To: design team
Subject: kick-off, prosthetic foot with a working ankle

A group of prosthetic clinics wants an articulated ankle-foot for active adults who walk on slopes and stairs. The clinics own the feet and repair them for as long as they are worn. We are to design and make 300 a year.

It is a foot with a hinged ankle and nothing to charge. It has to give back at push-off what the wearer puts in as the shin rolls forward.

- Wearers weigh 45 to 110 kg. The rated ankle moment is 180 N m.
- From neutral, the shin must lean at least 20 degrees forward and 10 degrees back.
- Unloaded, the ankle stands at neutral with at most half a degree of free play.
- If whatever returns the ankle breaks, the foot must still hold the wearer up.
- It goes into an ordinary shoe, 285 mm long and 100 mm wide inside, with a 14 mm heel rise.
- It joins a 30 mm leg tube through the standard adult four-sided pyramid, with at least 5 degrees of tilt adjustment each way.
- From the tread under the heel to the top of the pyramid there are 185 mm at most, so that people with a long residual limb can wear it.
- With its tube clamp and a 60 mm stub of tube it weighs 1.4 kg at most.
- The joints keep out dust and splashes to IP54.
- The structure must pass ISO 10328 for this wearer, including two million cycles on heel and toe.

The clinics' technicians have hand tools and a small bench press. They must be able to change worn parts and refit the foot for a wearer of another weight. They also want to see the moving parts at a check-up without undressing the foot.

We are a precision machine shop. We have no laminating room, and the programme will bear one moulding tool at most.

The designer's answer:

**What a step asks of the ankle**

A 110 kg wearer puts 1100 N on the foot. The rated 180 N m is that force 164 mm ahead of the ankle axis, right out at the toe. The forefoot must therefore be stiff to its tip, and the ankle must store the energy: about 0.5 x 180 N m x 0.436 rad = 39 J if the moment grows evenly over 25 degrees. At heel strike the moment is smaller and reversed, so every joint sees its load turn round at each step.

**Where the spring can live**

The shoe and the 185 mm height leave room behind the ankle and under it. I first try a steel coil behind the ankle, between a lug on the shin and the heel. At about 4.3 kN, 9 mm wire on a 32 mm mean diameter works near 700 MPa, but it needs 11 working turns. That is about 100 mm of closed coils, and only 102 mm lie between the lug's pin and the sole plate, which leaves no room for the hooks at its ends.

A leaf lying lengthwise under the ankle uses the foot's length instead. A rear link, 72 mm between pins, joins the lug to the leaf's tail. When the shin leans forward, the lug rises and the link pulls the tail up. The link's arm about the ankle is 54 mm at neutral and 42 mm at 25 degrees, so the pull is 180 / 0.042 = 4.3 kN. The lug ends 74 mm behind the axis, within the heel.

**Getting 180 N m into a 9 mm leaf**

The leaf is 40 x 9 mm. Clamped at its nose and left free, it would carry 4.3 kN x 149 mm = 640 N m at the clamp's mouth, or nearly 1200 MPa. That is too close to the 1500 MPa strength of S-glass and epoxy for two million steps. So I curve the leaf down toward the toe and let it unroll along a flat saddle under the keel's roof. The last contact is then 71 mm ahead of the pull: 4.3 kN x 71 mm = 305 N m, or about 560 MPa.

A steel leaf of equal stiffness would be 5.6 mm thick. It would see about 1450 MPa and weigh some 310 g, against 121 g. Glass wins.

The nose rocks on an 8 mm pin, so its clamp carries no fixing moment. The pin takes 4.3 x 71 / 90 = 3.4 kN, and the saddle takes the sum, 7.7 kN. A 1.5 mm PET strip lines the saddle and curves away at the rear, so the leaf never bends over an edge.

I expect 5.4 N m a degree over the first 12 degrees, and 180 N m at 25. Both are estimates to be tested.

**Neutral and heel strike**

A rubber bumper on the sole plate stands 1.2 mm higher than the room under the leaf. It presses the leaf against the saddle and takes out play there. At heel strike the link pushes the tail down and the leaf rocks over the bumper.

A nose under the ankle block meets rubber pads at 27 degrees forward and 12 back. These are overload stops, and they are there to hold the wearer if the leaf breaks: 180 N m over 19 mm is 9.5 kN, which squashes the rear pad onto the metal behind it.

**Axle and pins**

The ankle carries the link's pull plus the wearer, 4.3 + 1.1 = 5.4 kN. Two PTFE-lined bushes, 12 x 12 mm each, see 19 MPa. The 12 mm axle is pressed into both cheeks, because a loose one would fret them under reversing load. Its lands bear 5400 / (2 x 12 x 4.4) = 51 MPa.

The link runs on 8 mm pins in pairs of flanged bushes, at 4300 / (2 x 8 x 7.5) = 36 MPa. Axle and pins are 420 stainless, bought quenched and tempered, then ground. O-rings seal the ankle bushes, with an acetal thrust washer closing each gland.

**One keel from ankle to toe**

The keel is a 7075-T6 channel, open below. Its 6.9 mm cheeks carry the axle, its roof is the saddle, and its walls run on to the toe. Bolted plates would put the saddle's 7.7 kN through screws at every step. Pockets thin the midfoot walls to 2.5 mm.

A 6 mm plate screwed underneath carries the bumper and the heel. A foam cushion under it softens the landing and lets the heel tilt.

**The leg connection**

The pyramid's seat leans back 8 degrees from the foot, which stands the leg upright on a 14 mm heel. Pyramid and tube clamp are bought, certified parts. The shin is split into housing and ankle block, so the pyramid's M10 bolt goes in from inside before the block closes the hollow.

**A cover that pulls on**

Two ribs reach nearly 10 mm over the keel's toe and three catches hook 3 mm over the sole plate, so a rigid shell would not go on. The cover is TPU with a 1.6 mm wall and a solid tread. One side is open from the ankle to the heel, for inspection. That alone would hide the nose pin, so the same side has a 26 x 19 mm window at the leaf's nose. It reaches low enough to show the pin's end as well as the leaf's edge above the keel's wall, though it lets in more dirt.

**Making 300 a year**

The cover takes the one moulding tool. The keel, shin, link and clamp pieces are milled from solid, with inside corners to suit 16, 10 and 6 mm cutters. Pins, caps and washers are turned. The sole plate, cushion, pads, liners and wear strip are cut flat from sheet, and the strip's rear curve is then milled. The bumper's wedge is cut from 25 mm rubber. A spring maker cures and drills the leaf and grinds its tail to 9 mm within 0.03 mm, since the plate under it seats on both the leaf and the tail block. Bushes, O-rings, dowels and screws are standard. There are no cables or hoses.

**Assembly and repair**

The leaf, with shoe, tail block and link, goes up into the keel from below and takes its nose pin. The sole plate follows and squeezes the bumper. The shin is lowered between the cheeks, then come the axle, the upper link pin and the cover.

To change a leaf, the technician pulls off the cover, unscrews the caps of the upper and nose pins, drives out the upper pin, unscrews the sole plate and drives out the nose pin.

**Against the brief**

- 110 kg and 180 N m: sized for; stiffness and life to be tested. Lighter wearers get a softer lay-up of the same size, still to be specified.
- Energy at push-off: to be tested. With straight lines through my two estimates the ankle stores about 35 J. The saddle and bushes lose some of that to friction, so the return has to be measured as the load comes off.
- Travel: met, 27 degrees forward and 12 back.
- Free play: to be tested. A running fit of 0.04 mm at each of three joints gives 0.13 degrees over a 54 mm arm; bush tolerances and the link pins' sliding ends add to that.
- Holding with a broken leaf: not shown. The shin would swing freely through up to 39 degrees before a pad caught it, so a wearer could stumble. The 7.5 mm bar behind the rear pad must first be worked out in bending at 9.5 kN, then the foot tested without its leaf.
- Shoe: met, about 273 mm long and 88 mm wide, with 14 mm heel rise.
- Tube and tilt: met, 30 mm and 7 degrees each way.
- Height: met, about 163 mm.
- Mass: missed. The pieces add up to about 1.4 kg, which is all the brief allows, and the sole plate still has to grow.
- IP54: missed for the foot as a whole. The ankle is sealed, to be tested; the link and nose pins are not, and the cover's two openings let dirt reach them. Their bushes need O-rings too, for which room must be found and the 36 MPa worked out again.
- ISO 10328: missed at the heel for 110 kg, the rest to be tested. At the heel stop the tail clears the sole plate by about 2 mm, and I expect 2240 N on the heel to use nearly all of it. That is the proof force for 100 kg; the level for 110 kg asks for more. Beside its slot the plate also sees about 280 MPa at 2240 N. The plate must be thicker, sized for the higher level. At 8 mm it would bend (6 / 8)³ = 0.42 times as far under the same force, and there are 22 mm of height in hand. But it adds 41 g, and the cover must grow under it, so I have to work out first where other pieces can give up that mass.
- Repair with hand tools and a press: met by layout, to be tried in a clinic.
- Inspection: met, from one side. The open heel shows ankle, link and leaf tail, and the window shows the nose pin's end and the leaf's edge.
- One mould: met, only the cover needs one.
- 300 a year: open until the machining hours per foot are added up against what the shop has.

There are two more weak spots. Standing still needs about 9.4 N m a degree per foot (110 kg x 9.81 x 1 m, shared by two), so this softer ankle leaves some balancing to the hips and the other leg. A wearer could fall, so standing trials between parallel bars must show before release whether the leaf has to be stiffer. That costs energy at push-off, and there is a limit: this leaf takes about 136 N m at the 20 degrees the shin must reach, on a straight line between my two estimates, so a stiffer one may start at 5.4 x 180 / 136 = 7.1 N m a degree at most. If the trials ask for more, the saddle must change too. And the cover's tread, fed through a thin wall, may show sink marks; the mould must be gated into the thick tread at both forefoot and heel instead, as only a thin wall joins them under the arch, or the tread cored out.

The O-rings for the link and nose pins, the thicker sole plate and the lightening that makes up for it are not in the model that follows, and they hold up its release.

design.py (build123d, millimetres) builds the pieces and their assembly, and ends with product, the parts list, where each made piece names the folder of its shop programs. Its other words: bodies: what moves as one, the first standing still; joins: how the copies of a body hold; joints: a tree, each at 0 in the pose drawn; holds_by: the pair that keeps a setting, or hand, or load; flexible: thin and springy; stops: copies that meet at the end of a range; loops: pins that close a linkage; order: each copy with the way it comes from, and how far; show: about six seconds of the product at work; stands: false if it is held, hung or bolted down; flexes: a piece that bends as the hinge; part_of: the larger machine; carries: the load of its use; yearly: how many are made in a year; spec: the ratings, loads, sizes and flows of such a product. Part 1 of 2:

FILE: design.py
"""Articulated ankle-foot prosthesis: a rigid keel, an ankle hinge, and a leaf spring that a rear link bends."""
import functools
import math

from build123d import *


# The foot's sizes are measured from the ankle axis: x toward the heel, z up, y along the axis.
HEEL_STRIKE = 17
DORSIFLEXION, PLANTARFLEXION = 27, 12  # 39 degrees in all
PIN_B = (63, 28)  # upper link pin
PIN_C = (45.5, -41.5)  # lower link pin
EDGE, FACE_EDGE = 0.5, 0.8  # lead-ins, and the chamfer round cheeks and link
RUNNING_PLAY, END_PLAY, FORK_PLAY, PRESS = 0.04, 0.1, 0.2, 0.03
LARGE_CORNER_R, CORNER_R, SMALL_CORNER_R = 8.5, 5.5, 3.5  # left by the 16, the 10 and the 6 mm cutter
COVE_R, FLOOR_R = 10, 3  # blends where a side face steps in, and round the floors of the keel's loaded pockets
PITCH = {4: 0.7, 5: 0.8, 6: 1, 8: 1.25, 10: 1.5}
CLEARANCE = {4: 4.5, 5: 5.5, 6: 6.6, 10: 11}
SUNK_HEAD = 2.24  # ISO 10642: head over thread diameter
SET_SCREW_CHAMFER = 0.6
SHIN_THREAD, SHORT_THREAD = (12, 15), (7.2, 8.3)  # tapped and drilled depths

# Bushes, axle and pins
BUSH_WALL = 1
AXLE_D, AXLE_BUSH_L = 12, 12
WIPER_CORD, GLAND_D, GLAND_W = 1.5, 14.5, 2  # an O-ring in the mouth of each bush seat is squeezed 15 % onto the axle
WASHER_D, WASHER_T, WASHER_PRESS = 20, 2.5, 0.08  # a thrust washer closes each gland
WASHER_SUNK = WASHER_T - BUSH_WALL
AXLE_HEAD_D, AXLE_HEAD_T = 18, 1.5
AXLE_THREAD, AXLE_CAP_L, AXLE_CAP_KEY = 8, 10, 4
AXLE_THREAD_L, AXLE_BORE_DEPTH = 12, 49
KEY_D, KEY_L, KEY_R, KEY_PRESS = 2.5, 4, 9.3, 0.02  # dowel under the rim of the axle's head
PIN_D, PIN_BUSH_L, PIN_FLANGE_D = 8, 7.5, 15
PIN_HEAD_D, PIN_HEAD_T = 12, 1.5
PIN_SEAT = 4.5  # length of both link pins' press seats
PIN_THREAD, PIN_CAP_L, PIN_CAP_KEY = 5, 8, 2.5
PIN_THREAD_DEPTH, PIN_EDGE, CAP_RELIEF, CAP_SOCKET = (10, 13), 0.3, 2, 2
LOWER_PIN_L, PULLER_THREAD, PULLER_DEPTH = 36, 4, (6, 9)
CLIP_T, CLIP_W, CLIP_LUG, CLIP_GAP, CLIP_HOLE = 0.8, 1.1, 2.4, 2.4, 1  # DIN 472 8 x 0.8 over the lower pin
GROOVE_D, GROOVE_W, GROOVE_DEPTH = 8.4, 0.9, 2  # its groove to DIN 472
LOWER_BORE_DEPTH, REAMER_RUNOUT, REAMER_STOCK = GROOVE_DEPTH + LOWER_PIN_L + 0.2, 0.6, 0.2

# Shin housing and ankle block
SHIN_W, SEAM_Z, SHIN_FRONT = 40, 17, -14
LEG_LEAN, LEG_OFFSET, SHIN_TOP = 8, 1.5, 58.5  # the leg stands upright on a 14 mm heel
LUG_R, LUG_W, BACK_SLOPE = 11, 32, 26
COVE_AT, COVE_LEAN = (56, 31), 27
SHIN_CORNER_R = (1, 11)  # front corners, at the seam and at the top
SHIN_CROWN_R = 20.5
FRONT_CHAMBER, REAR_CHAMBER, CHAMBER_DEPTHS = (-10.5, 9.5, 33), (21.5, 43, 32), (23, 28)  # from x, to x, width
LOFT, LOFT_DEPTH = (26, 38, 28), 32  # a step up in the rear chamber's ceiling
PASSAGE_W, CORNER_WELL_D, CORNER_WELL_AT, CORNER_WELL_DEPTH = 15.5, 10.5, (-5, 11), 37  # these lighten the housing
LINK_SLOT_X = 45.5
PILOT_H = 2.5
SHIN_SCREW, SHIN_SCREW_L, SHIN_SCREW_X, SHIN_SCREW_Y, SHIN_SCREW_Z = 6, 16, 15.5, 13, 11
SHIN_SCREW_BORE = 11
BARREL_R = 12.5
BLOCK_BACK = [(21, -6.5), (30, 14), (38.5, 14)]
NOSE_W, NOSE_NECK = 30, (-8, -12)  # the block's stop nose
BLOCK_POCKET, BLOCK_POCKET_Z, BLOCK_WELL_D, BLOCK_WELL_Z = (-8.5, 7.5, 29), 9.5, 12, 0  # these lighten the block

# Pyramid: a bought adult four-sided adapter on a dome, certified to ISO 10328
DOME_R, DOME_DROP, DOME_H, DOME_RIM = 24, 14, 8.5, 1
PYRAMID_W, PYRAMID_H, PYRAMID_ANGLE, PYRAMID_D, PYRAMID_ROOT_R = 17, 11, 14, 21, 1.5
SPIGOT_D, SPIGOT_L, SOCKET_DEPTH = 18, 10, 10.5
BOLT, BOLT_L, BOLT_THREAD, BOLT_SEAT, BOLT_BORE = 10, 16, (12, 14.5), 16.5, 17
DOWEL_D, DOWEL_L, DOWEL_R, DOWEL_OUT, DOWEL_ROOM = 3, 8, 12.5, 2.5, 0.5  # squares the pyramid to the ankle

# Bought tube clamp adapter, and the 30 x 2 leg tube
CLAMP_GAP = 4
RING_D, RING_H, NECK_D, NECK_Z, BAND_D, BAND_Z, CLAMP_H = 42, 13.5, 34, 17.5, 35, 26.5, 45.5
RECEIVER_D, SWING_D, SWING_Z, TUBE_Z = 25, 28, (9, 14), 19.5  # room for 7 degrees of alignment each way
EAR_REACH, EAR_Z, EAR_TIP_W = 29, (32.5, 40), 12
SLIT_W, SLIT_Z = 2, 22
CLAMP_SCREW, CLAMP_SCREW_L, CLAMP_SCREW_X, CLAMP_SCREW_Z, CLAMP_SCREW_Y, CLAMP_SCREW_BORE = 5, 12, 22.5, 36, -5, 10
ALIGN_SCREW, ALIGN_SCREW_L, ALIGN_DROP = 8, 14, 5
ALIGN_THREAD, CLAMP_THREAD_Y = (5.5, 14), 9  # where the threads run
TUBE_D, TUBE_WALL, TUBE_PLAY = 30, 2, 0.04
TUBE_L = 60  # cut to the wearer

# Rear link
EYE_R, LINK_W = 7.5, 20
UPPER_EYE_R, EYE_W = 9, (16, 19)  # widths of the upper and the lower eye, which carry 4.3 kN at the rated load
LINK_FRONT = [(52, 11.5), (45, 9), (38, -5.5)]
LINK_NECKS = (17, 12)  # narrow length at the upper and at the lower eye
LINK_POCKET, LINK_POCKET_DEPTH = (15, 48, 14.5), 16  # in its back: from, to and width
LUG_FORK_W, TAIL_FORK_W = (width + 2 * BUSH_WALL + FORK_PLAY for width in EYE_W)

# Leaf spring, its shoe, saddle and bumper
LEAF_T, LEAF_Z, LEAF_END = 9, -54.5, 37.5
LEAF_W = 40
CAMBER_X, CAMBER_R, DROOP, NOSE_RUN = -33.5, 440, 9, 22  # ahead of CAMBER_X the leaf curves down, then runs straight to its pin
LEAF_PIVOT = (-50, LEAF_Z + LEAF_T / 2)  # the bent leaf's tail follows an arc about this point
LINER_T = 0.5  # with its film of glue
TAIL_TOLERANCE = 0.03  # each way, on the leaf's tail and on the tail block's heel: the tail plate seats on both
LEAF_DOWEL_OUT, LEAF_DOWEL_DEPTH, TAIL_DOWEL_X = 3, 3, 29
SHOE_L, SHOE_R, NOSE_CLAMP_T, NOSE_CLAMP_R = 28, 7, 3.5, 1.5
NOSE_SCREW, NOSE_SCREW_L, NOSE_SCREW_PITCH = 4, 20, (17, 22)
SADDLE_SLOPE, STRIP_T, STRIP_SPAN, STRIP_EXIT, STRIP_EXIT_R = 8, 1.5, (-7, 78), 64, 120  # from where the unloaded leaf touches
BUMPER_X, BUMPER_L, BUMPER_W, BUMPER_H = -84, 24, 25, (16.8, 19.6)  # 1.2 higher than the room under the leaf

# Tail clamp
SEAT_Z, JAW_Z = LEAF_Z - LINER_T, LEAF_Z + LEAF_T + LINER_T
TAIL_W, TAIL_FRONT, TAIL_BACK, TAIL_EAR_R = LEAF_W, 21, 52, 7
JAW_T, JAW_BOSS_X = 3.5, 24
JAW_BOSS_T, JAW_CREST = 13, (27, 33)  # the jaw is thickest round its screws, behind the keel's post
JAW_CREST_RUNOUT = 39  # the crest runs into the ears without a notch
JAW_ROOT_R = 1.5
TAIL_PLATE_T, TAIL_LIP_T, TAIL_LIP_GAP = 4, 2, 0.8
TAIL_SCREW, TAIL_SCREW_L, TAIL_SCREW_X, TAIL_SCREW_Y = 5, 20, 30, 12
HEEL_SCREW, HEEL_SCREW_L, HEEL_SCREW_X, HEEL_SCREW_Y = 4, 10, 43, 14.5
TAIL_SLOT_X, TAIL_SLOT_Z = 34, -50

# Keel
KEEL_W, KEEL_GAP, EAR_R, EAR_LEAD = 56, SHIN_W + 2 * BUSH_WALL + FORK_PLAY, 11, 1
SOLE_Z = -74.5
KEEL_BACK = [(37.5, SOLE_Z, 7), (35, -36, 0), (31, -13, 4), (10.8, 1.2, CORNER_R)]  # x, z, corner radius
KEEL_BROW = [(-12.7, -7, CORNER_R), (-16.5, -12.5, 0)]
EAR_FLANK = 12  # the ear's front flank leans back
KEEL_INSTEP = [(-31, -31, 12), (-104, -41.7, 5), (-120, -59, 20), (-152, -65.5, 40)]
BALL_X, BALL_Z, BALL_R, TOE_SPRING = -126, -78.5, 20, 17  # the toe's underside rises from the ball of the foot
TOE_X, TOE_T, TOE_R = -172, 2.8, 20
TOE_Z = BALL_Z + (BALL_X - TOE_X) * math.tan(math.radians(TOE_SPRING))
KEEL_STEP = [(-111, BALL_Z, 3), (-105, SOLE_Z, CORNER_R)]  # up to the sole plate's seat
KEEL_ARCH = [(-68, SOLE_Z, 3), (-38, -62, 40), (5, -66.7, CORNER_R), (12, SOLE_Z, 3)]
WINDOW = [(-24.5, -41.6, 9), (-13, -40.2, 8), (3, -39, 12), (16, -33.8, 8), (25, -40, 8), (25.5, -66.3, 8), (-24.5, -60.9, 9)]
FLANK, FLANK_Z, FLANK_DEPTH = (-104, -36), -62, 4.4  # lightens the forefoot's sides
ROOF_CROWN_AT, ROOF_CROWN_R, ROOF_CROWN_SLOPE, ROOF_CROWN_L = (-120, -45.3), 70, 13, 86  # the roof fills the cover's instep
NOSE_WELL = (-143, -104)
BRIDGE_Z, STOP_BAR_BACK = -14, 13.5
STOP_X, STOP_LEDGE = (-17, 4), 1.5  # faces of the two stop pads
PAD_L, PAD_W, PAD_T = NOSE_W, 10, 2
VAULT_X, VAULT_W, VAULT_Z = -17, 46, -27  # room for the rising leaf behind the saddle

# Sole plate and heel cushion
SOLE_T, SOLE_HEEL, SOLE_TOE = 6, 72, -101
SOLE_OUTLINE = [(SOLE_HEEL, 10, 6), (58, 21, 20), (40, 27, 20), (12, 27, 40), (-20, 22, 40), (-58, 22, 10), (-68, 30, 6), (SOLE_TOE, 30, 6)]
SOLE_SLOT = (-64, -10, 24)
SOLE_SCREW, SOLE_SCREW_L, SOLE_SCREW_X, SOLE_SCREW_Y = 4, 12, (-94, -74), 24.5
CUSHION_T, CUSHION_OUTLINE = 6, [(70, 8, 6), (60, 16, 20), (46, 20, 20), (24, 20, 6)]

# Foot cover
COVER_WALL, RAKE_Z = 1.6, -60
COVER_ROWS = [  # x, rake, sole z, then half width of the sole, and half width and z of chine, shoulder and top
    (-192, 29, -58, 7, 10, -54.5, 10, -46, 7, -41),
    (-186, 26, -61, 13, 19, -56.5, 19, -46.5, 13, -41),
    (-175, 18, -66, 19, 28, -59.5, 28, -47, 18, -41),
    (-159, 8, -72.5, 25, 36, -64, 35.5, -48.5, 20, -41),
    (-140, 0, -78, 29, 42, -67.5, 41.5, -51.5, 21, -40),
    (-118, 0, -81.5, 30, 44, -71, 43.5, -54.5, 22, -37),
    (-93, 0, -83.5, 30, 42.5, -73, 42, -55, 25, -32),
    (-62, 0, -84, 28.5, 38, -72, 38, -54, 29, -22),
    (-34, 0, -85, 24, 34, -72, 34.5, -52, 30.5, -3),
    (-10, 0, -86.5, 22, 33, -73, 34, -50, 30.5, 11),
    (20, -2, -88.5, 22, 33, -74, 34, -50, 30.5, 11),
    (44, -5, -90.5, 20, 31.5, -75, 32, -50, 27.5, 8),
    (60, -8, -90, 15, 27, -75, 27.5, -50, 21, 2),
    (71, -11, -86, 10, 20.5, -73, 21, -50, 14, -4),
    (78.5, -12, -77, 5, 10, -69, 11, -50, 5, -9),
]
COVER_SECTIONS = 30
CROWN_ROWS = [(-200, -45, 3), (-175, -45.5, 3), (-150, -45.5, 5), (-125, -42.5, 7), (-100, -38, 7), (-75, -33.5, 6), (-50, -29, 3.5), (-25, -25, 1), (0, -21, 0.5)]  # x, z, fall
CROWN_HALF_W = 32  # where the fall is measured
COLLAR_AT, COLLAR_SLOPE, COLLAR_TOP = (-33.5, -27.5), 51, -9
COVER_RIM = [(-25, 7), (6, 7), (30, -11), (56, -13, 20), (90, -29)]  # the far wall's top edge
COVER_WINDOW, COVER_WINDOW_Y = [(-19.5, 20), (-20, -41), (-23, -75.5), (50, -81.5), (100, -82.5), (100, 20)], -16
NOSE_WINDOW = [(-138, -58, 4), (-138, -73.5, 4), (-127, -77, 4), (-112, -77, 4), (-112, -58, 4)]  # shows the nose pin's end, and the leaf above the keel's wall
COVER_PLAY, CATCH_Y, CATCH_BARB, CATCH_LEAD = 0.3, (-5, 0, 5), 3, 30  # three ribs of the heel wall hook over the sole plate
TOE_RIB_Y, TOE_RIB_L = (-6, 6), 10
TREAD_RAMP = 12  # the thick tread under the forefoot runs out toward the arch

BIG = 200  # beyond any piece
ON_BASE = (Align.CENTER, Align.CENTER, Align.MIN)
HANGING = (Align.CENTER, Align.CENTER, Align.MAX)
LEG = Rot(0, LEG_LEAN, 0) * Pos(LEG_OFFSET, 0, SHIN_TOP)  # the pyramid's seat on the housing


def sin(degrees):
    return math.sin(math.radians(degrees))


def cos(degrees):
    return math.cos(math.radians(degrees))


def tan(degrees):
    return math.tan(math.radians(degrees))


def swung(point, degrees):
    """A point (x, z) turned about the ankle axis; positive leans the shin back."""
    x, z = point
    return x * cos(degrees) + z * sin(degrees), z * cos(degrees) - x * sin(degrees)


def seen_from(origin, corners):
    return [(x - origin[0], z - origin[1], *rest) for x, z, *rest in corners]


def outline(corners):
    """A closed outline through (x, y) or (x, y, corner radius)."""
    points = [Vector(*corner[:2]) for corner in corners]
    ends = []
    for k, (corner, point) in enumerate(zip(corners, points)):
        back, on = (points[k - 1] - point).normalized(), (points[(k + 1) % len(points)] - point).normalized()
        radius, half = corner[2] if len(corner) > 2 else 0, back.get_angle(on) / 2
        middle = point + (back + on).normalized() * (radius / sin(half) - radius) if radius else None
        ends.append((point + back * (radius / tan(half)), middle, point + on * (radius / tan(half))))
    edges = []
    for (start, middle, end), (following, _, _) in zip(ends, ends[1:] + ends[:1]):
        if middle:
            edges.append(Edge.make_three_point_arc(start, middle, end))
        if (following - end).length > 1e-6:
            edges.append(Edge.make_line(end, following))
    face = Face(Wire(edges))
    return face if face.normal_at().Z > 0 else -face


def side_view(corners):
    return Plane.XZ * outline(corners)


def plan(start, end, width, z, radius=CORNER_R):
    """A pocket's outline from x to x, centred on the foot."""
    return Pos(0, 0, z) * outline([(start, -width / 2, radius), (end, -width / 2, radius), (end, width / 2, radius), (start, width / 2, radius)])


def turned(corners):
    """A round body about z through (radius, z)."""
    return Solid.revolve(side_view(corners), 360, Axis.Z)


def point_of(diameter):
    return diameter / 2 / tan(59)


def tapped(size, length, drilled, pointed=True):
    """A blind tapped hole from z = 0 downward."""
    core = size - PITCH[size]
    return turned([(0, 0), (size / 2, 0), (size / 2, -length), (core / 2, -length), (core / 2, -drilled), (0, -drilled - pointed * point_of(core))])


def dowel_hole(depth):
    """Reamed for a press fit from z = 0 downward, over a flat-bottomed pilot hole."""
    r, core, floor = (DOWEL_D - KEY_PRESS) / 2, (DOWEL_D - REAMER_STOCK) / 2, depth + REAMER_RUNOUT
    return turned([(0, 1), (r, 1), (r, -depth), (core, -depth), (core, -floor), (0, -floor)])


def sunk(size, depth):
    """A countersunk clearance hole from z = 0 downward."""
    head, hole = SUNK_HEAD * size / 2, CLEARANCE[size] / 2
    return turned([(0, 0), (head, 0), (hole, hole - head), (hole, -depth), (0, -depth)])


def seat(diameter, length, lead=EDGE):
    """A through bore about z = 0 with a lead-in at both ends; a flanged bush wants one as large as its wall."""
    r, h = diameter / 2, length / 2
    return turned([(0, h), (r + lead, h), (r, h - lead), (r, lead - h), (r + lead, -h), (0, -h)])


def mirrored(half):
    """An outline that is the same on both sides of the foot."""
    return outline(half + [(x, -y, r) for x, y, r in half[::-1]])


def on_camber(degrees):
    """The leaf's middle plane, so far round its camber; x points along it to the heel."""
    return Pos(CAMBER_X, 0, LEAF_Z + LEAF_T / 2 - CAMBER_R) * Rot(0, -degrees, 0) * Pos(0, 0, CAMBER_R)


def side_step(at, lean, y, toward):
    """What lies outside y, on one side of a leaning line through at (toward: 1 behind it, -1 ahead), ending in a cove."""
    side = math.copysign(1, y)
    across = Plane((at[0], 0, at[1]), x_dir=(cos(lean), 0, sin(lean)), z_dir=(-sin(lean), 0, cos(lean))).offset(-BIG / 2)
    start = -toward * COVE_R
    section = outline([(start, y, COVE_R), (toward * BIG, y), (toward * BIG, y + side * 2 * COVE_R), (start, y + side * 2 * COVE_R)])
    return Solid.extrude(across * section, across.z_dir * BIG)


def pair(x, y, z):
    return [Pos(x, side * y, z) for side in (-1, 1)]


UPSIDE_DOWN = Rot(180, 0, 0)
FACING = {-1: Rot(90, 0, 0), 1: Rot(-90, 0, 0)}  # turns z toward the near or the far side
NOSE_SCREWS = [(i * NOSE_SCREW_PITCH[0] / 2, j * NOSE_SCREW_PITCH[1] / 2) for i in (-1, 1) for j in (-1, 1)]
SOLE_SCREWS = [(x, side * SOLE_SCREW_Y) for x in SOLE_SCREW_X for side in (-1, 1)]
NOSE_DOWELS = [(way * NOSE_SCREW_PITCH[0] / 2, 0) for way in (-1, 1)]
NOSE_SEAT = SHOE_R + LINER_T  # the leaf's underside, above its pin
NOSE = on_camber(DROOP) * Pos(-NOSE_RUN, 0, -LEAF_T / 2 - NOSE_SEAT)
PIN_N = (NOSE.position.X, NOSE.position.Z)
SADDLE = on_camber(SADDLE_SLOPE) * Pos(0, 0, LEAF_T / 2 + STRIP_T)  # the keel's roof
ROOF_CROWN = Pos(ROOF_CROWN_AT[0], 0, ROOF_CROWN_AT[1]) * Rot(0, -ROOF_CROWN_SLOPE, 0)


# ---------------------------------------------------------------- foot cover

def cover_rows():
    """The cover's rows at even steps, on curves that never overshoot them."""
    rows = COVER_ROWS
    steps = [math.hypot(b[0] - a[0], 1.5 * (b[4] - a[4])) for a, b in zip(rows, rows[1:])]
    rates = [[(v - u) / h for u, v in zip(a, b)] for a, b, h in zip(rows, rows[1:], steps)]
    slopes = [rates[0], *([2 * p * q / (p + q) if p * q > 0 else 0 for p, q in zip(a, b)] for a, b in zip(rates, rates[1:])), rates[-1]]
    even = []
    for i in range(COVER_SECTIONS):
        s, k = i * sum(steps) / (COVER_SECTIONS - 1), 0
        while k < len(steps) - 1 and s > steps[k]:
            s, k = s - steps[k], k + 1
        t, h = s / steps[k], steps[k]
        even.append([(1 + 2 * t) * (1 - t) ** 2 * a + t * (1 - t) ** 2 * h * p + t * t * (3 - 2 * t) * b + t * t * (t - 1) * h * q
                     for a, b, p, q in zip(rows[k], rows[k + 1], slopes[k], slopes[k + 1])])
    return even


def cover_section(x, rake, sole, flat, chine_y, chine_z, shoulder_y, shoulder_z, top_y, top_z):
    """Flat sole, round bilge, upright flank and a top side that leans in."""
    def at(y, z):
        return Vector(x + (z - RAKE_Z) * tan(rake), y, z)

    def bowed(a, b, bow, side):
        middle = (a[0] + b[0]) / 2 + bow * (b[1] - a[1]), (a[1] + b[1]) / 2 - bow * (b[0] - a[0])
        return Edge.make_spline([at(side * y, z) for y, z in (a, middle, b)[::side]], parameters=[0, 0.5, 1])

    corners = [(flat, sole), (chine_y, chine_z), (shoulder_y, shoulder_z), (top_y, top_z)]
    spans = list(zip(corners, corners[1:], (0.16, 0.03, 0.03)))
    return Wire([Edge.make_line(at(-flat, sole), at(flat, sole)), *(bowed(*span, 1) for span in spans),
                 Edge.make_line(at(top_y, top_z), at(-top_y, top_z)), *(bowed(*span, -1) for span in spans[::-1])])


def cover_hull(wall=0):
    """The foot's form, open upward; with a wall, the room inside it."""
    rows, sections = cover_rows(), []
    for k, (x, rake, sole, flat, chine_y, chine_z, shoulder_y, shoulder_z, top_y, top_z) in enumerate(rows):
        before, after = rows[max(k - 1, 0)], rows[min(k + 1, len(rows) - 1)]
        way = Vector(after[0] - before[0], after[4] - before[4]).normalized()
        along, inward = wall * way.Y + wall * (1 - abs(way.Y)) * ((k == 0) - (k == len(rows) - 1)), wall * way.X
        lean = math.hypot(1, (shoulder_y - top_y) / (top_z - shoulder_z))
        sections.append(cover_section(x + along, rake, sole + wall * (1 - 0.4 * abs(way.Y)), flat - 0.3 * inward, chine_y - inward, chine_z + 0.2 * wall,
                                      shoulder_y - inward, shoulder_z - wall * math.sqrt((lean - 1) / (lean + 1)),
                                      top_y - inward * lean, top_z))
    return Solid.make_loft(sections)


def above_instep(wall=0):
    """All that lies over the crowned forefoot and ahead of the collar."""
    reach, sections = 1.5 * CROWN_HALF_W, []
    for x, z, fall in CROWN_ROWS:
        low = z - wall - fall * (reach / CROWN_HALF_W) ** 2
        crown = Edge.make_spline([(x, -reach, low), (x, 0, z - wall), (x, reach, low)], parameters=[0, 0.5, 1])
        sections.append(Wire([crown, *Wire.make_polygon([(x, reach, low), (x, reach, 30), (x, -reach, 30), (x, -reach, low)], close=False).edges()]))
    with BuildPart() as above:
        add(Solid.make_loft(sections))
        foot = (COLLAR_AT[0] + wall / sin(COLLAR_SLOPE) - 20 / tan(COLLAR_SLOPE), COLLAR_AT[1] - 20)
        extrude(side_view([foot, (foot[0] + 80 / tan(COLLAR_SLOPE), foot[1] + 80), (BIG, BIG), (BIG, foot[1])]), BIG, both=True, mode=Mode.SUBTRACT)
    return above.part


def sole_slot(inset=0, z=0):
    start, end, width = SOLE_SLOT
    return plan(start + inset, end - inset, width - 2 * inset, z, width / 2 - inset)


def cover_inside():
    """A solid tread under toe, ball and heel, ribs that the keel's toe slides under, catches at the heel, and a key in the sole plate's slot."""
    plate, arch = SOLE_Z - SOLE_T, SOLE_SLOT[0]
    with BuildPart() as tread:
        extrude(side_view([(TOE_X - BIG / 4, TOE_Z + BIG / 4 * tan(TOE_SPRING)), (BALL_X, BALL_Z, BALL_R), (SOLE_TOE - COVER_PLAY, BALL_Z),
                           (SOLE_TOE - COVER_PLAY, plate), (arch, plate), (arch + TREAD_RAMP, plate - CUSHION_T), (BIG, plate - CUSHION_T),
                           (BIG, -BIG), (TOE_X - BIG / 4, -BIG)]), BIG, both=True)
    with BuildPart() as toe_rib:
        x, z = TOE_X - COVER_PLAY, TOE_Z + TOE_T + COVER_PLAY
        extrude(side_view([(-BIG, -BIG / 2), (x, -BIG / 2), (x, z), (x + TOE_RIB_L, z), (x + TOE_RIB_L - z * tan(CATCH_LEAD), 0), (-BIG, 0)]), COVER_WALL / 2, both=True)
    with BuildPart() as catch:
        x, z, barb = SOLE_HEEL + COVER_PLAY, SOLE_Z + COVER_PLAY, SOLE_HEEL - CATCH_BARB
        extrude(side_view([(x, -BIG / 2), (BIG / 2, -BIG / 2), (BIG / 2, z + EDGE + (BIG / 2 - barb) / tan(CATCH_LEAD)),
                           (barb, z + EDGE), (barb, z), (x, z)]), COVER_WALL / 2, both=True)
    with BuildPart() as key:
        extrude(sole_slot(COVER_PLAY, SOLE_Z - 1), -BIG)
        extrude(sole_slot(COVER_PLAY + COVER_WALL), -BIG, mode=Mode.SUBTRACT)
    return [tread.part, key.part, *(Pos(0, y, 0) * toe_rib.part for y in TOE_RIB_Y), *(Pos(0, y, 0) * catch.part for y in CATCH_Y)]


@functools.cache
def cover_room():
    above, features = above_instep(COVER_WALL), cover_inside()
    with BuildPart() as collar_wall:
        add(above)
        with Locations((0, 0, COLLAR_TOP)):
            Box(3 * BIG, BIG, BIG, align=ON_BASE, mode=Mode.SUBTRACT)
    with BuildPart() as room:
        add(cover_hull(COVER_WALL))
        add(collar_wall.part, mode=Mode.SUBTRACT)
        for feature in features:
            add(feature, mode=Mode.SUBTRACT)
    return room.part


@functools.cache
def cover_form():
    above = above_instep()
    with BuildPart() as form:
        add(cover_hull())
        add(above, mode=Mode.SUBTRACT)
        extrude(side_view(COVER_RIM + [(COVER_RIM[-1][0], BIG), (COVER_RIM[0][0], BIG)]), BIG, both=True, mode=Mode.SUBTRACT)
        for window in (COVER_WINDOW, NOSE_WINDOW):
            extrude(Pos(0, COVER_WINDOW_Y, 0) * side_view(window), BIG, dir=(0, -1, 0), mode=Mode.SUBTRACT)
    return form.part


@functools.cache
def make_cover():
    """TPU of 90 Shore A."""
    form, room = cover_form(), cover_room()
    with BuildPart() as cover:
        add(form)
        add(room, mode=Mode.SUBTRACT)
    return cover.part


# ---------------------------------------------------------------- keel and sole

def keel_outline():
    shoulder, brow = KEEL_BACK[-1], KEEL_BROW[0]
    with BuildSketch() as side:
        add(outline([*KEEL_BACK[:-1], shoulder[:2], (0, 0), (-EAR_R * cos(EAR_FLANK), EAR_R * sin(EAR_FLANK)), brow, *KEEL_BROW[1:], *KEEL_INSTEP,
                     (TOE_X, TOE_Z + TOE_T), (TOE_X, TOE_Z), (BALL_X, BALL_Z, BALL_R), *KEEL_STEP, *KEEL_ARCH]))
        Circle(EAR_R)
        fillet(side.vertices().sort_by_distance((*shoulder[:2], 0))[0], shoulder[2])
    return side.sketch


def flank_outline():
    front, back = FLANK
    return [(front, FLANK_Z, LARGE_CORNER_R), (back, FLANK_Z, LARGE_CORNER_R), (back, 0, LARGE_CORNER_R), (front, 0, LARGE_CORNER_R)]


def far_seat(diameter):
    return diameter - RUNNING_PLAY - PRESS


def pin_seats(diameter, length):
    """The bore through both walls, about z = 0: wide for a pin's press seat at +z, and as much under its journal at -z."""
    near, far, h = diameter / 2, far_seat(diameter) / 2, length / 2
    return turned([(0, h), (near + EDGE, h), (near, h - EDGE), (near, 0), (far, 0), (far, EDGE - h), (far + EDGE, -h), (0, -h)])


@functools.cache
def make_keel():
    """A channel, open below: its roof is the leaf's saddle, and its walls run on into the toe."""
    side = Plane.XZ * keel_outline()
    front_stop, rear_stop, half, gap = STOP_X[0] - PAD_T, STOP_X[1] + PAD_T, KEEL_W / 2, KEEL_GAP / 2
    with BuildPart() as flank:
        extrude(side_view(flank_outline()), KEEL_W, dir=(0, 1, 0))
        fillet(flank.faces().sort_by(Axis.Y)[0].edges(), FLOOR_R)
    with BuildPart() as over_crown:
        Box(ROOF_CROWN_L, BIG, ROOF_CROWN_R / 2, align=(Align.MIN, Align.CENTER, Align.CENTER))
        with Locations((0, 0, -ROOF_CROWN_R)):
            Cylinder(ROOF_CROWN_R, BIG, rotation=(0, 90, 0), mode=Mode.SUBTRACT)
    with BuildPart() as keel:
        extrude(side, half, both=True)
        extrude(side_view(WINDOW), KEEL_W, both=True, mode=Mode.SUBTRACT)
        chamfer(keel.faces().filter_by(Plane.XZ).edges(), FACE_EDGE)
        far_flank = Pos(0, half - FLANK_DEPTH, 0) * flank.part
        add([far_flank, far_flank.mirror(Plane.XZ)], mode=Mode.SUBTRACT)
        # from above: the crown, the toe's round, and room for the leaf's shoe, the ankle block, its stop nose and the link
        add(ROOF_CROWN * over_crown.part, mode=Mode.SUBTRACT)
        for way in (-1, 1):
            extrude(outline([(TOE_X, 0), (TOE_X, way * half, TOE_R), (0, way * half), (0, way * BIG), (-BIG, way * BIG), (-BIG, 0)]), -BIG, mode=Mode.SUBTRACT)
            extrude(Plane.YZ * outline([(way * gap, EAR_R - EAR_LEAD), (way * (gap + 2 * EAR_LEAD), EAR_R + EAR_LEAD), (way * gap, EAR_R + EAR_LEAD)]),
                    EAR_R, both=True, mode=Mode.SUBTRACT)
        extrude(plan(*NOSE_WELL, KEEL_GAP, 0), -BIG, mode=Mode.SUBTRACT)
        extrude(plan(-BIG, BIG, KEEL_GAP, BRIDGE_Z), BIG, mode=Mode.SUBTRACT)
        extrude(plan(front_stop, rear_stop, KEEL_GAP, BRIDGE_Z - PAD_W), BIG, mode=Mode.SUBTRACT)
        extrude(plan(front_stop + STOP_LEDGE, rear_stop - STOP_LEDGE, KEEL_GAP, VAULT_Z - 1), BIG, mode=Mode.SUBTRACT)
        extrude(plan(STOP_BAR_BACK, BIG, VAULT_W, VAULT_Z - 1), BIG, mode=Mode.SUBTRACT)
        # from below: the tunnel for the leaf, and the vault behind it
        tunnel = Plane.YZ.offset(-NOSE_RUN) * outline([(-gap, 0, FLOOR_R), (gap, 0, FLOOR_R), (gap, -BIG / 2), (-gap, -BIG / 2)])
        extrude(SADDLE * tunnel, NOSE_RUN + STRIP_SPAN[1] + LARGE_CORNER_R, mode=Mode.SUBTRACT)
        extrude(plan(VAULT_X, BIG, VAULT_W, VAULT_Z), -BIG, mode=Mode.SUBTRACT)
        with Locations(FACING[-1]):
            add(pin_seats(AXLE_D, KEEL_W - 2 * AXLE_HEAD_T), mode=Mode.SUBTRACT)
        with Locations(NOSE * FACING[-1]):
            add(pin_seats(PIN_D, KEEL_W), mode=Mode.SUBTRACT)
        with Locations([FACING[way] * Pos(0, 0, half - AXLE_HEAD_T) for way in FACING]):
            Cylinder(AXLE_HEAD_D / 2 + END_PLAY, AXLE_HEAD_T, align=ON_BASE, mode=Mode.SUBTRACT)
        with Locations(Pos(0, -half, -KEY_R) * FACING[-1]):
            Cylinder((KEY_D - KEY_PRESS) / 2, KEEL_W / 4, align=HANGING, mode=Mode.SUBTRACT)
        with Locations([Pos(x, y, SOLE_Z) * UPSIDE_DOWN for x, y in SOLE_SCREWS]):
            add(tapped(SOLE_SCREW, *SHORT_THREAD), mode=Mode.SUBTRACT)
    return keel.part


@functools.cache
def make_sole_plate():
    """Carries the heel bumper at its front and the heel at its back."""
    with BuildPart() as plate:
        extrude(Pos(0, 0, SOLE_Z) * mirrored(SOLE_OUTLINE), -SOLE_T)
        extrude(sole_slot(), -BIG, mode=Mode.SUBTRACT)
        with Locations([Pos(x, y, SOLE_Z - SOLE_T) * UPSIDE_DOWN for x, y in SOLE_SCREWS]):
            add(sunk(SOLE_SCREW, SOLE_T), mode=Mode.SUBTRACT)
    return plate.part


def make_heel_cushion():
    """Microcellular polyurethane of 400 kg/m3: 1300 N sinks it 2 mm, and it lets the heel tilt sideways."""
    with BuildPart() as cushion:
        extrude(mirrored(CUSHION_OUTLINE), CUSHION_T)
    return cushion.part


def make_pad():
    """Rubber of 90 Shore A. The pads are overload stops: the leaf carries 214 N m forward and 41 N m back before they touch."""
    with BuildPart() as pad:
        with BuildSketch():
            RectangleRounded(PAD_W, PAD_L, 1)
        extrude(amount=PAD_T)
    return pad.part


# ---------------------------------------------------------------- leaf spring

def leaf_outline():
    nose = on_camber(DROOP) * Pos(-NOSE_RUN - SHOE_L / 2, 0, 0)
    faces = []
    for rise in (-LEAF_T / 2, LEAF_T / 2):
        tip, z = (nose * Pos(0, 0, rise)).position, LEAF_Z + LEAF_T / 2 + rise
        faces.append([(tip.X, tip.Z), (CAMBER_X - (CAMBER_R + rise) * tan(DROOP / 2), z, CAMBER_R + rise), (LEAF_END, z)])
    return faces[0] + faces[1][::-1]


@functools.cache
def make_leaf():
    """Lengthwise S-glass in epoxy (50 GPa, 1500 MPa, 85 between plies), cured to its camber with every ply running through.

    Its nose rocks on a pin and bears no moment. As the shin rolls forward the leaf unrolls along the saddle: 5.4 N m a degree to 12 degrees,
    154 N m at 23 (515 MPa) and the rated 180 N m at 25 (560 MPa). At heel strike it rocks onto the bumper: 3.4 N m a degree, 145 MPa.
    """
    with BuildPart() as leaf:
        extrude(side_view(leaf_outline()), LEAF_W / 2, both=True)
        chamfer(leaf.faces().sort_by(Axis.X)[-1].edges().sort_by(Axis.Z)[-1], JAW_ROOT_R - LINER_T)
        with Locations([NOSE * Pos(x, y, NOSE_SEAT) for x, y in NOSE_SCREWS]):
            Hole(CLEARANCE[NOSE_SCREW] / 2)
        with Locations(pair(TAIL_SCREW_X, TAIL_SCREW_Y, LEAF_Z)):
            Hole(CLEARANCE[TAIL_SCREW] / 2)
        with Locations([NOSE * Pos(x, y, NOSE_SEAT) for x, y in NOSE_DOWELS] + [Pos(TAIL_DOWEL_X, 0, LEAF_Z + LEAF_T) * UPSIDE_DOWN]):
            Cylinder((DOWEL_D + RUNNING_PLAY) / 2, LEAF_DOWEL_DEPTH, align=ON_BASE, mode=Mode.SUBTRACT)
    return leaf.part


def shoe_outline():
    half, apex = SHOE_L / 2, SHOE_R / sin(45)
    return [(-half, SHOE_R), (-half, half - apex), (0, -apex, SHOE_R), (half, half - apex), (half, SHOE_R)]


@functools.cache
def make_nose_shoe():
    """Its origin is on the nose pin."""
    with BuildPart() as shoe:
        extrude(side_view(shoe_outline()), LEAF_W / 2, both=True)
        with Locations(FACING[1]):
            add(seat(PIN_D + 2 * BUSH_WALL, LEAF_W, BUSH_WALL), mode=Mode.SUBTRACT)
        with Locations(NOSE_SCREWS):
            Hole(NOSE_SCREW / 2)
        with Locations([(x, y, SHOE_R) for x, y in NOSE_DOWELS]):
            add(dowel_hole(DOWEL_L - LEAF_DOWEL_OUT), mode=Mode.SUBTRACT)
    return shoe.part


def make_nose_clamp():
    half = SHOE_L / 2
    with BuildPart() as clamp:
        extrude(side_view([(-half, 0), (half, 0, NOSE_CLAMP_R), (half, NOSE_CLAMP_T), (-half, NOSE_CLAMP_T)]), LEAF_W / 2, both=True)
        chamfer(clamp.faces().sort_by(Axis.Z)[-1].edges(), EDGE)
        with Locations([(x, y, NOSE_CLAMP_T) for x, y in NOSE_SCREWS]):
            add(sunk(NOSE_SCREW, NOSE_CLAMP_T), mode=Mode.SUBTRACT)
    return clamp.part


def make_liner(start, end, screw, screws, dowels):
    """Bonded to the leaf, it keeps a clamp from fretting the fibres."""
    with BuildPart() as liner:
        extrude(plan(start, end, LEAF_W, 0, 1), LINER_T)
        with Locations(screws):
            Hole(CLEARANCE[screw] / 2)
        with Locations(dowels):
            Hole(DOWEL_D / 2 + FORK_PLAY)
    return liner.part


def make_nose_liner():
    return make_liner(-SHOE_L / 2, SHOE_L / 2, NOSE_SCREW, NOSE_SCREWS, NOSE_DOWELS)


def make_tail_liner():
    return make_liner(TAIL_FRONT, LEAF_END - JAW_ROOT_R, TAIL_SCREW, pair(TAIL_SCREW_X, TAIL_SCREW_Y, 0), [(TAIL_DOWEL_X, 0)])


STRIP_W = KEEL_GAP - 2 * FLOOR_R - FORK_PLAY


def make_wear_strip():
    """The saddle's face. It bears 13 MPa at most, and curves away behind, so that the leaf meets no edge."""
    front, back = STRIP_SPAN
    end = (back, STRIP_T - STRIP_EXIT_R + math.sqrt(STRIP_EXIT_R ** 2 - (back - STRIP_EXIT) ** 2))
    with BuildPart() as strip:
        with BuildSketch(Plane.XZ):
            with BuildLine():
                Polyline(end, (back, 0), (front, 0), (front, STRIP_T), (STRIP_EXIT, STRIP_T))
                RadiusArc((STRIP_EXIT, STRIP_T), end, STRIP_EXIT_R)
            make_face()
        extrude(amount=STRIP_W / 2, both=True)
    return strip.part


def bumper_outline():
    half, (front, back) = BUMPER_L / 2, BUMPER_H
    return [(-half, 0), (half, 0), (half, back), (-half, front)]


def make_heel_bumper():
    """Rubber of 90 Shore A. It holds the unloaded leaf against the saddle with 950 N, and bears 4.5 MPa at the heel stop."""
    with BuildPart() as bumper:
        extrude(side_view(bumper_outline()), BUMPER_W / 2, both=True)
    return bumper.part


def tail_outline():
    """The tail block from the side, about pin C, before the room for the leaf is cut."""
    boss, overhang = JAW_Z + JAW_BOSS_T, TAIL_BACK + TAIL_LIP_T
    top = PIN_C[1] + TAIL_EAR_R
    return seen_from(PIN_C, [(TAIL_FRONT, SEAT_Z), (overhang, SEAT_Z), (overhang, JAW_Z), (TAIL_BACK - 1, top, 5), (JAW_CREST_RUNOUT, top, CORNER_R),
                             (JAW_CREST[1], boss, 2), (JAW_CREST[0], boss), (TAIL_FRONT, JAW_Z + JAW_T)])


@functools.cache
def make_tail_block():
    """Its origin is on pin C, whose bore is blind on the near side. A shoulder and a dowel square it to the leaf."""
    x0, z0 = PIN_C
    with BuildPart() as block:
        extrude(side_view(tail_outline()), TAIL_W / 2, both=True)
        room = [(-BIG, JAW_Z), (LEAF_END, JAW_Z, JAW_ROOT_R), (LEAF_END, -BIG), (-BIG, -BIG)]
        extrude(side_view(seen_from(PIN_C, room)), TAIL_W, both=True, mode=Mode.SUBTRACT)
        extrude(plan(TAIL_BACK - x0, BIG, BIG, JAW_Z - z0), -BIG, mode=Mode.SUBTRACT)
        extrude(plan(-BIG, JAW_BOSS_X - x0, BIG, JAW_Z + JAW_T - z0), BIG, mode=Mode.SUBTRACT)
        extrude(plan(TAIL_SLOT_X - x0, BIG, TAIL_FORK_W, TAIL_SLOT_Z - z0, SMALL_CORNER_R), BIG, mode=Mode.SUBTRACT)
        r, core = PIN_D / 2, (PIN_D - REAMER_STOCK) / 2
        with Locations(Pos(0, TAIL_W / 2, 0) * FACING[1]):
            add(turned([(0, 0), (r + EDGE, 0), (r, -EDGE), (r, -LOWER_BORE_DEPTH), (core, -LOWER_BORE_DEPTH),
                        (core, -LOWER_BORE_DEPTH - REAMER_RUNOUT), (0, -LOWER_BORE_DEPTH - REAMER_RUNOUT)]), mode=Mode.SUBTRACT)
        with Locations(Pos(0, TAIL_W / 2 - GROOVE_DEPTH, 0) * FACING[1]):
            Cylinder(GROOVE_D / 2, GROOVE_W, align=ON_BASE, mode=Mode.SUBTRACT)
        with Locations(pair(TAIL_SCREW_X - x0, TAIL_SCREW_Y, 0)):
            Hole(TAIL_SCREW / 2)
        with Locations([place * UPSIDE_DOWN for place in pair(HEEL_SCREW_X - x0, HEEL_SCREW_Y, SEAT_Z - z0)]):
            add(tapped(HEEL_SCREW, *SHORT_THREAD, pointed=False), mode=Mode.SUBTRACT)
        with Locations(Pos(TAIL_DOWEL_X - x0, 0, JAW_Z - z0) * UPSIDE_DOWN):
            add(dowel_hole(DOWEL_L - LEAF_DOWEL_OUT), mode=Mode.SUBTRACT)
    return block.part


@functools.cache
def make_tail_plate():
    """Its origin is in its clamping face, under pin C; the lip wraps the tail block."""
    lip, back = JAW_Z - TAIL_LIP_GAP, TAIL_BACK + TAIL_LIP_T
    corners = [(TAIL_FRONT, SEAT_Z - TAIL_PLATE_T), (back, SEAT_Z - TAIL_PLATE_T), (back, lip), (TAIL_BACK + END_PLAY, lip),
               (TAIL_BACK + END_PLAY, SEAT_Z), (TAIL_FRONT, SEAT_Z)]
    with BuildPart() as plate:
        extrude(side_view(seen_from((PIN_C[0], SEAT_Z), corners)), TAIL_W / 2, both=True)
        with Locations(pair(TAIL_SCREW_X - PIN_C[0], TAIL_SCREW_Y, 0)):
            Hole(CLEARANCE[TAIL_SCREW] / 2)
        with Locations([place * UPSIDE_DOWN for place in pair(HEEL_SCREW_X - PIN_C[0], HEEL_SCREW_Y, -TAIL_PLATE_T)]):
            add(sunk(HEEL_SCREW, TAIL_PLATE_T), mode=Mode.SUBTRACT)
    return plate.part


# ---------------------------------------------------------------- rear link

LINK_EYE = (PIN_B[0] - PIN_C[0], PIN_B[1] - PIN_C[1])  # the upper eye, from the lower one
LINK_L, LINK_LEAN = math.hypot(*LINK_EYE), math.degrees(math.atan2(*LINK_EYE))
LINK_BACK = Rot(0, LINK_LEAN, 0) * Plane((EYE_R, 0, 0), x_dir=(0, 0, 1), z_dir=(1, 0, 0)).location


def link_outline():
    def on_link(across, along):
        return swung((across, along), LINK_LEAN)

    neck, shoulder, belly = seen_from(PIN_C, LINK_FRONT)
    with BuildSketch() as side:
        add(outline([on_link(EYE_R, 0), on_link(EYE_R, LINK_L), on_link(-EYE_R, LINK_L), (*neck, CORNER_R), (*shoulder, 2),
                     (-EYE_R, belly[1], 8), (-EYE_R, 0), (0, 0)]))
        Circle(EYE_R)
        with Locations(LINK_EYE):
            Circle(UPPER_EYE_R)
        for way in (-1, 1):
            fillet(side.vertices().sort_by_distance((*on_link(way * EYE_R, LINK_L - EYE_R), 0))[0], CORNER_R)
    return side.sketch


@functools.cache
def make_link():
    """Its origin is on pin C."""
    side = Plane.XZ * link_outline()
    along = Rot(0, LINK_LEAN, 0)
    with BuildPart() as link:
        extrude(side, LINK_W / 2, both=True)
        chamfer(link.faces().filter_by(Plane.XZ).edges(), FACE_EDGE)
        with Locations([along * Pos(0, way * (width + LINK_W) / 2, z) for way in (-1, 1)
                        for width, z in zip(EYE_W, (LINK_L - LINK_NECKS[0] + BIG / 2, LINK_NECKS[1] - BIG / 2))]):
            Box(BIG, LINK_W, BIG, mode=Mode.SUBTRACT)
        extrude(LINK_BACK * plan(*LINK_POCKET, 0), -LINK_POCKET_DEPTH, mode=Mode.SUBTRACT)
        for (x, z), width in zip((LINK_EYE, (0, 0)), EYE_W):
            add(Pos(x, 0, z) * FACING[1] * seat(PIN_D + 2 * BUSH_WALL, width, BUSH_WALL), mode=Mode.SUBTRACT)
    return link.part


# ---------------------------------------------------------------- shin

GLAND_Y = SHIN_W / 2 - WASHER_SUNK
BUSH_Y = GLAND_Y - GLAND_W


def block_outline():
    """The barrel round the axle, and below it the nose whose faces meet the stop pads at the ends of the range."""
    top, tip = BRIDGE_Z, BRIDGE_Z - PAD_W + 1
    heel_face = [swung((STOP_X[0], z), -PLANTARFLEXION) for z in (top, tip)]
    toe_face = [swung((STOP_X[1], z), DORSIFLEXION) for z in (tip - 1, top + 3)]
    corner = -BARREL_R
    back, web, lip = BLOCK_BACK
    return [(SHIN_FRONT, SEAM_Z), (-BARREL_R, corner / 2, 8), (*NOSE_NECK, SMALL_CORNER_R), (*heel_face[0], 1), (*heel_face[1], 1), (*toe_face[0], 1),
            (*toe_face[1], SMALL_CORNER_R), (5, corner, 10), (*back, 3), (*web, SMALL_CORNER_R), lip, (lip[0], SEAM_Z)]


@functools.cache
def make_ankle_block():
    start, end, width = FRONT_CHAMBER
    half, bore, gland, recess = SHIN_W / 2, AXLE_D / 2 + BUSH_WALL, GLAND_D / 2, WASHER_D / 2
    with BuildPart() as block:
        extrude(side_view(block_outline()), half, both=True)
        chamfer(block.faces().sort_by(Axis.Z)[-1].edges(), EDGE)  # the seam
        with Locations([(0, way * (NOSE_W + SHIN_W) / 2, -BARREL_R) for way in (-1, 1)]):
            Box(BIG, SHIN_W, BIG, align=HANGING, mode=Mode.SUBTRACT)
        extrude(plan(start + END_PLAY / 2, end - END_PLAY / 2, width - END_PLAY, SEAM_Z), PILOT_H)
        chamfer(block.faces().sort_by(Axis.Z)[-1].edges(), EDGE)
        extrude(plan(*BLOCK_POCKET, BLOCK_POCKET_Z), BIG, mode=Mode.SUBTRACT)
        with Locations((SHIN_SCREW_X, 0, BLOCK_WELL_Z)):
            Cylinder(BLOCK_WELL_D / 2, BIG, align=ON_BASE, mode=Mode.SUBTRACT)
        with Locations(*FACING.values()):
            add(turned([(0, 0), (bore, 0), (bore, BUSH_Y), (gland, BUSH_Y), (gland, GLAND_Y - PIN_EDGE), (gland + PIN_EDGE, GLAND_Y),
                        (recess, GLAND_Y), (recess, half - PIN_EDGE), (recess + PIN_EDGE, half), (0, half)]), mode=Mode.SUBTRACT)
        with Locations(pair(SHIN_SCREW_X, SHIN_SCREW_Y, SHIN_SCREW_Z)):
            Hole(CLEARANCE[SHIN_SCREW] / 2)
            Cylinder(SHIN_SCREW_BORE / 2, BIG, align=HANGING, mode=Mode.SUBTRACT)
    return block.part


def housing_outline():
    def on_top(x):
        return x, (SHIN_TOP - x * sin(LEG_LEAN)) / cos(LEG_LEAN)

    tangent = (PIN_B[0] + LUG_R * sin(BACK_SLOPE), PIN_B[1] + LUG_R * cos(BACK_SLOPE))
    knee = (tangent[1] + tangent[0] * tan(BACK_SLOPE) - on_top(0)[1]) / (tan(BACK_SLOPE) - tan(LEG_LEAN))
    with BuildSketch() as side:
        add(outline([(SHIN_FRONT, SEAM_Z), (PIN_B[0], SEAM_Z), tangent, on_top(knee), on_top(SHIN_FRONT)]))
        with Locations(PIN_B):
            Circle(LUG_R)
    return side.sketch


def housing_plan(z):
    """The front corners grow rounder from the seam to the top."""
    r = SHIN_CORNER_R[0] + (SHIN_CORNER_R[1] - SHIN_CORNER_R[0]) * (z - SEAM_Z) / (SHIN_TOP - SEAM_Z)
    return Pos(0, 0, z) * outline([(SHIN_FRONT, -SHIN_W / 2, r), (BIG, -SHIN_W / 2), (BIG, SHIN_W / 2), (SHIN_FRONT, SHIN_W / 2, r)])


def housing_chambers():
    """The front chamber, which takes the pilot, the rear one with its loft, and the passage between the two screws; each with its depth."""
    front, rear = CHAMBER_DEPTHS
    return [(plan(*FRONT_CHAMBER, SEAM_Z), front), (plan(*REAR_CHAMBER, SEAM_Z, LARGE_CORNER_R), rear), (plan(*LOFT, SEAM_Z), LOFT_DEPTH),
            (plan(0, REAR_CHAMBER[0] + LARGE_CORNER_R, PASSAGE_W, SEAM_Z), front)]


@functools.cache
def make_shin_housing():
    side, chambers = Plane.XZ * housing_outline(), housing_chambers()
    socket, hole, bore = SPIGOT_D / 2, CLEARANCE[BOLT] / 2, BOLT_BORE / 2
    brow = Solid.revolve(Rot(0, 0, 90) * side_view([(SHIN_CROWN_R - 1, 1), (SHIN_CROWN_R + 15, -15), (SHIN_CROWN_R + 15, 1)]), 180, Axis.Z)
    with BuildPart() as housing:
        loft([housing_plan(SEAM_Z), housing_plan(SHIN_TOP + 5)], ruled=True)
        extrude(side, SHIN_W, both=True, mode=Mode.INTERSECT)
        for way in (-1, 1):
            add(side_step(COVE_AT, COVE_LEAN, way * LUG_W / 2, 1), mode=Mode.SUBTRACT)
        with Locations(LEG):
            add(brow, mode=Mode.SUBTRACT)
            add(turned([(0, 1), (socket + EDGE + 1, 1), (socket, -EDGE), (socket, -SOCKET_DEPTH), (hole, -SOCKET_DEPTH), (hole, -BOLT_SEAT),
                        (bore, -BOLT_SEAT), (bore, -SHIN_TOP), (0, -SHIN_TOP)]), mode=Mode.SUBTRACT)
        with Locations(LEG * Pos(DOWEL_R, 0, 0)):
            add(dowel_hole(DOWEL_L - DOWEL_OUT), mode=Mode.SUBTRACT)
        for chamber, depth in chambers:
            extrude(chamber, depth, mode=Mode.SUBTRACT)
        with Locations(pair(*CORNER_WELL_AT, SEAM_Z)):
            Cylinder(CORNER_WELL_D / 2, CORNER_WELL_DEPTH, align=ON_BASE, mode=Mode.SUBTRACT)
        extrude(plan(LINK_SLOT_X, BIG, LUG_FORK_W, 0), BIG, mode=Mode.SUBTRACT)
        with Locations([place * UPSIDE_DOWN for place in pair(SHIN_SCREW_X, SHIN_SCREW_Y, SEAM_Z)]):
            add(tapped(SHIN_SCREW, *SHIN_THREAD), mode=Mode.SUBTRACT)
        with Locations(Pos(PIN_B[0], 0, PIN_B[1]) * FACING[1]):
            add(seat(PIN_D, LUG_W - 2 * PIN_HEAD_T), mode=Mode.SUBTRACT)
        with Locations([Pos(PIN_B[0], 0, PIN_B[1]) * FACING[way] * Pos(0, 0, LUG_W / 2 - PIN_HEAD_T) for way in FACING]):
            Cylinder(PIN_HEAD_D / 2 + END_PLAY, SHIN_W, align=ON_BASE, mode=Mode.SUBTRACT)
    return housing.part

def dome_radius(z):
    return math.sqrt(DOME_R ** 2 - (z + DOME_DROP) ** 2)


PYRAMID_TOP = DOME_H + PYRAMID_H
PYRAMID_NECK_D = 2 * dome_radius(DOME_H)


@functools.cache
def make_pyramid():
    """Its origin is in the face that seats on the housing."""
    spigot, rim, hole, depth = (SPIGOT_D - RUNNING_PLAY) / 2, dome_radius(DOME_RIM), (DOWEL_D + END_PLAY) / 2, DOWEL_OUT + DOWEL_ROOM
    neck = PYRAMID_W / 2 - PYRAMID_H * tan(PYRAMID_ANGLE)
    with BuildPart() as pyramid:
        with BuildSketch(Plane.XZ) as section:
            with BuildLine():
                Polyline((PYRAMID_NECK_D / 2, DOME_H), (PYRAMID_D / 2, PYRAMID_TOP - 1), (PYRAMID_D / 2 - 1, PYRAMID_TOP), (0, PYRAMID_TOP),
                         (0, -SPIGOT_L), (spigot - EDGE, -SPIGOT_L), (spigot, EDGE - SPIGOT_L), (spigot, 0), (rim, 0), (rim, DOME_RIM))
                RadiusArc((rim, DOME_RIM), (PYRAMID_NECK_D / 2, DOME_H), -DOME_R)
            make_face()
            fillet(section.vertices().sort_by_distance((PYRAMID_NECK_D / 2, DOME_H, 0))[0], PYRAMID_ROOT_R)
        revolve(axis=Axis.Z)
        for k in range(4):
            flank = side_view([(neck, DOME_H, PYRAMID_ROOT_R), (DOME_R, DOME_H), (DOME_R, PYRAMID_TOP), (PYRAMID_W / 2, PYRAMID_TOP)])
            extrude(Rot(0, 0, 90 * k) * flank, DOME_R, both=True, mode=Mode.SUBTRACT)
        with Locations(Pos(0, 0, -SPIGOT_L) * UPSIDE_DOWN):
            add(tapped(BOLT, *BOLT_THREAD), mode=Mode.SUBTRACT)
        with Locations((DOWEL_R, 0, 0)):
            add(turned([(0, 0), (hole, 0), (hole, depth), (0, depth + point_of(2 * hole))]), mode=Mode.SUBTRACT)
    return pyramid.part


# the tips of the four alignment screws on the pyramid's faces, from the tube clamp's underside; z points outward along each screw
ALIGN_TIPS = [Rot(0, 0, 90 * k) * Pos(PYRAMID_W / 2 - ALIGN_DROP * tan(PYRAMID_ANGLE), 0, PYRAMID_TOP - ALIGN_DROP - CLAMP_GAP)
              * Rot(0, 90 + PYRAMID_ANGLE, 0) for k in range(4)]
SEAT_TOP = math.sqrt(DOME_R ** 2 - (RECEIVER_D / 2) ** 2) - DOME_DROP - CLAMP_GAP


def clamp_plan():
    """The band, drawn out to a pair of ears."""
    tip = Vector(math.sqrt(EAR_REACH ** 2 - (EAR_TIP_W / 2) ** 2), EAR_TIP_W / 2)
    angle = math.degrees(math.atan2(tip.Y, tip.X) + math.acos(BAND_D / 2 / EAR_REACH))
    root = Vector(cos(angle), sin(angle)) * (BAND_D / 2)
    beyond = tip + (tip - root) * 0.2
    with BuildSketch() as ears:
        Circle(BAND_D / 2)
        add(outline([(root.X, root.Y), (root.X, -root.Y), (beyond.X, -beyond.Y), (beyond.X, beyond.Y)]))
    return ears.sketch


@functools.cache
def make_tube_clamp():
    """A receiver for the adult pyramid below, a slit clamp for a 30 mm tube above."""
    ring, neck, band, tube, room = RING_D / 2, NECK_D / 2, BAND_D / 2, (TUBE_D + TUBE_PLAY) / 2, RECEIVER_D / 2
    ears = clamp_plan()
    with BuildPart() as clamp:
        with BuildSketch(Plane.XZ):
            with BuildLine():
                Polyline((dome_radius(CLAMP_GAP), 0), (ring - EDGE, 0), (ring, EDGE), (ring, RING_H), (neck, NECK_Z), (neck, BAND_Z), (EAR_REACH, EAR_Z[0]),
                         (EAR_REACH, EAR_Z[1]), (neck, CLAMP_H), (tube + EDGE, CLAMP_H), (tube, CLAMP_H - EDGE), (tube, TUBE_Z),
                         (SWING_D / 2, TUBE_Z), (SWING_D / 2, SWING_Z[1]), (room, SWING_Z[0]), (room, SEAT_TOP))
                RadiusArc((room, SEAT_TOP), (dome_radius(CLAMP_GAP), 0), DOME_R)
            make_face()
        revolve(axis=Axis.Z)
        with BuildSketch(Plane.XY.offset(BAND_Z)):
            Circle(2 * EAR_REACH)
            add(ears, mode=Mode.SUBTRACT)
        extrude(amount=CLAMP_H, mode=Mode.SUBTRACT)
        with Locations((0, 0, SLIT_Z)):
            Box(2 * EAR_REACH, SLIT_W, CLAMP_H, align=(Align.MIN, Align.CENTER, Align.MIN), mode=Mode.SUBTRACT)
        with Locations(Pos(CLAMP_SCREW_X, 0, CLAMP_SCREW_Z) * FACING[-1]):
            Hole(CLAMP_SCREW / 2)
            Cylinder(CLEARANCE[CLAMP_SCREW] / 2, RING_D, align=ON_BASE, mode=Mode.SUBTRACT)
        with Locations(Pos(CLAMP_SCREW_X, CLAMP_SCREW_Y, CLAMP_SCREW_Z) * FACING[-1]):
            Cylinder(CLAMP_SCREW_BORE / 2, RING_D, align=ON_BASE, mode=Mode.SUBTRACT)
        with Locations(ALIGN_TIPS):
            Cylinder(ALIGN_SCREW / 2, RING_D, align=ON_BASE, mode=Mode.SUBTRACT)
    return clamp.part


def make_leg_tube():
    with BuildPart() as tube:
        with BuildSketch():
            Circle(TUBE_D / 2)
            Circle(TUBE_D / 2 - TUBE_WALL, mode=Mode.SUBTRACT)
        extrude(amount=TUBE_L)
    return tube.part


# ---------------------------------------------------------------- axle, pins and caps: z = 0 is the outer face

AXLE_L = KEEL_W - AXLE_HEAD_T + END_PLAY / 2  # the cap seats on the axle, and doesn't pinch the cheeks
WALL_T = (KEEL_W - KEEL_GAP) / 2
UPPER_PIN_L = LUG_W - PIN_HEAD_T + END_PLAY / 2
NOSE_PIN_L = KEEL_W + PIN_HEAD_T + END_PLAY / 2  # its head and its cap stand on the keel's walls


def headed_pin(diameter, length, head_d, head_t, pressed=0):
    """pressed: the length of a press seat under the head."""
    r, tight = (diameter - RUNNING_PLAY) / 2, (diameter + PRESS) / 2
    shank = [(tight, -head_t, EDGE), (tight, -head_t - pressed), (r, -head_t - pressed - EDGE)] if pressed else [(r, -head_t, EDGE)]
    return [(0, 0), (head_d / 2 - PIN_EDGE, 0), (head_d / 2, -PIN_EDGE), (head_d / 2, -head_t), *shank, (r, EDGE - length), (r - EDGE, -length), (0, -length)]


def axle_outline():
    return headed_pin(AXLE_D, AXLE_L, AXLE_HEAD_D, AXLE_HEAD_T, WALL_T - AXLE_HEAD_T - EDGE)


def make_axle():
    """Pressed into both cheeks, so that it can't fret them."""
    with BuildPart() as axle:
        revolve(side_view(axle_outline()), Axis.Z)
        with Locations(Pos(0, 0, -AXLE_L) * UPSIDE_DOWN):
            add(tapped(AXLE_THREAD, AXLE_THREAD_L, AXLE_BORE_DEPTH), mode=Mode.SUBTRACT)
        with Locations((0, -KEY_R, 0)):
            Cylinder((KEY_D + END_PLAY) / 2, AXLE_HEAD_T, align=HANGING, mode=Mode.SUBTRACT)
    return axle.part
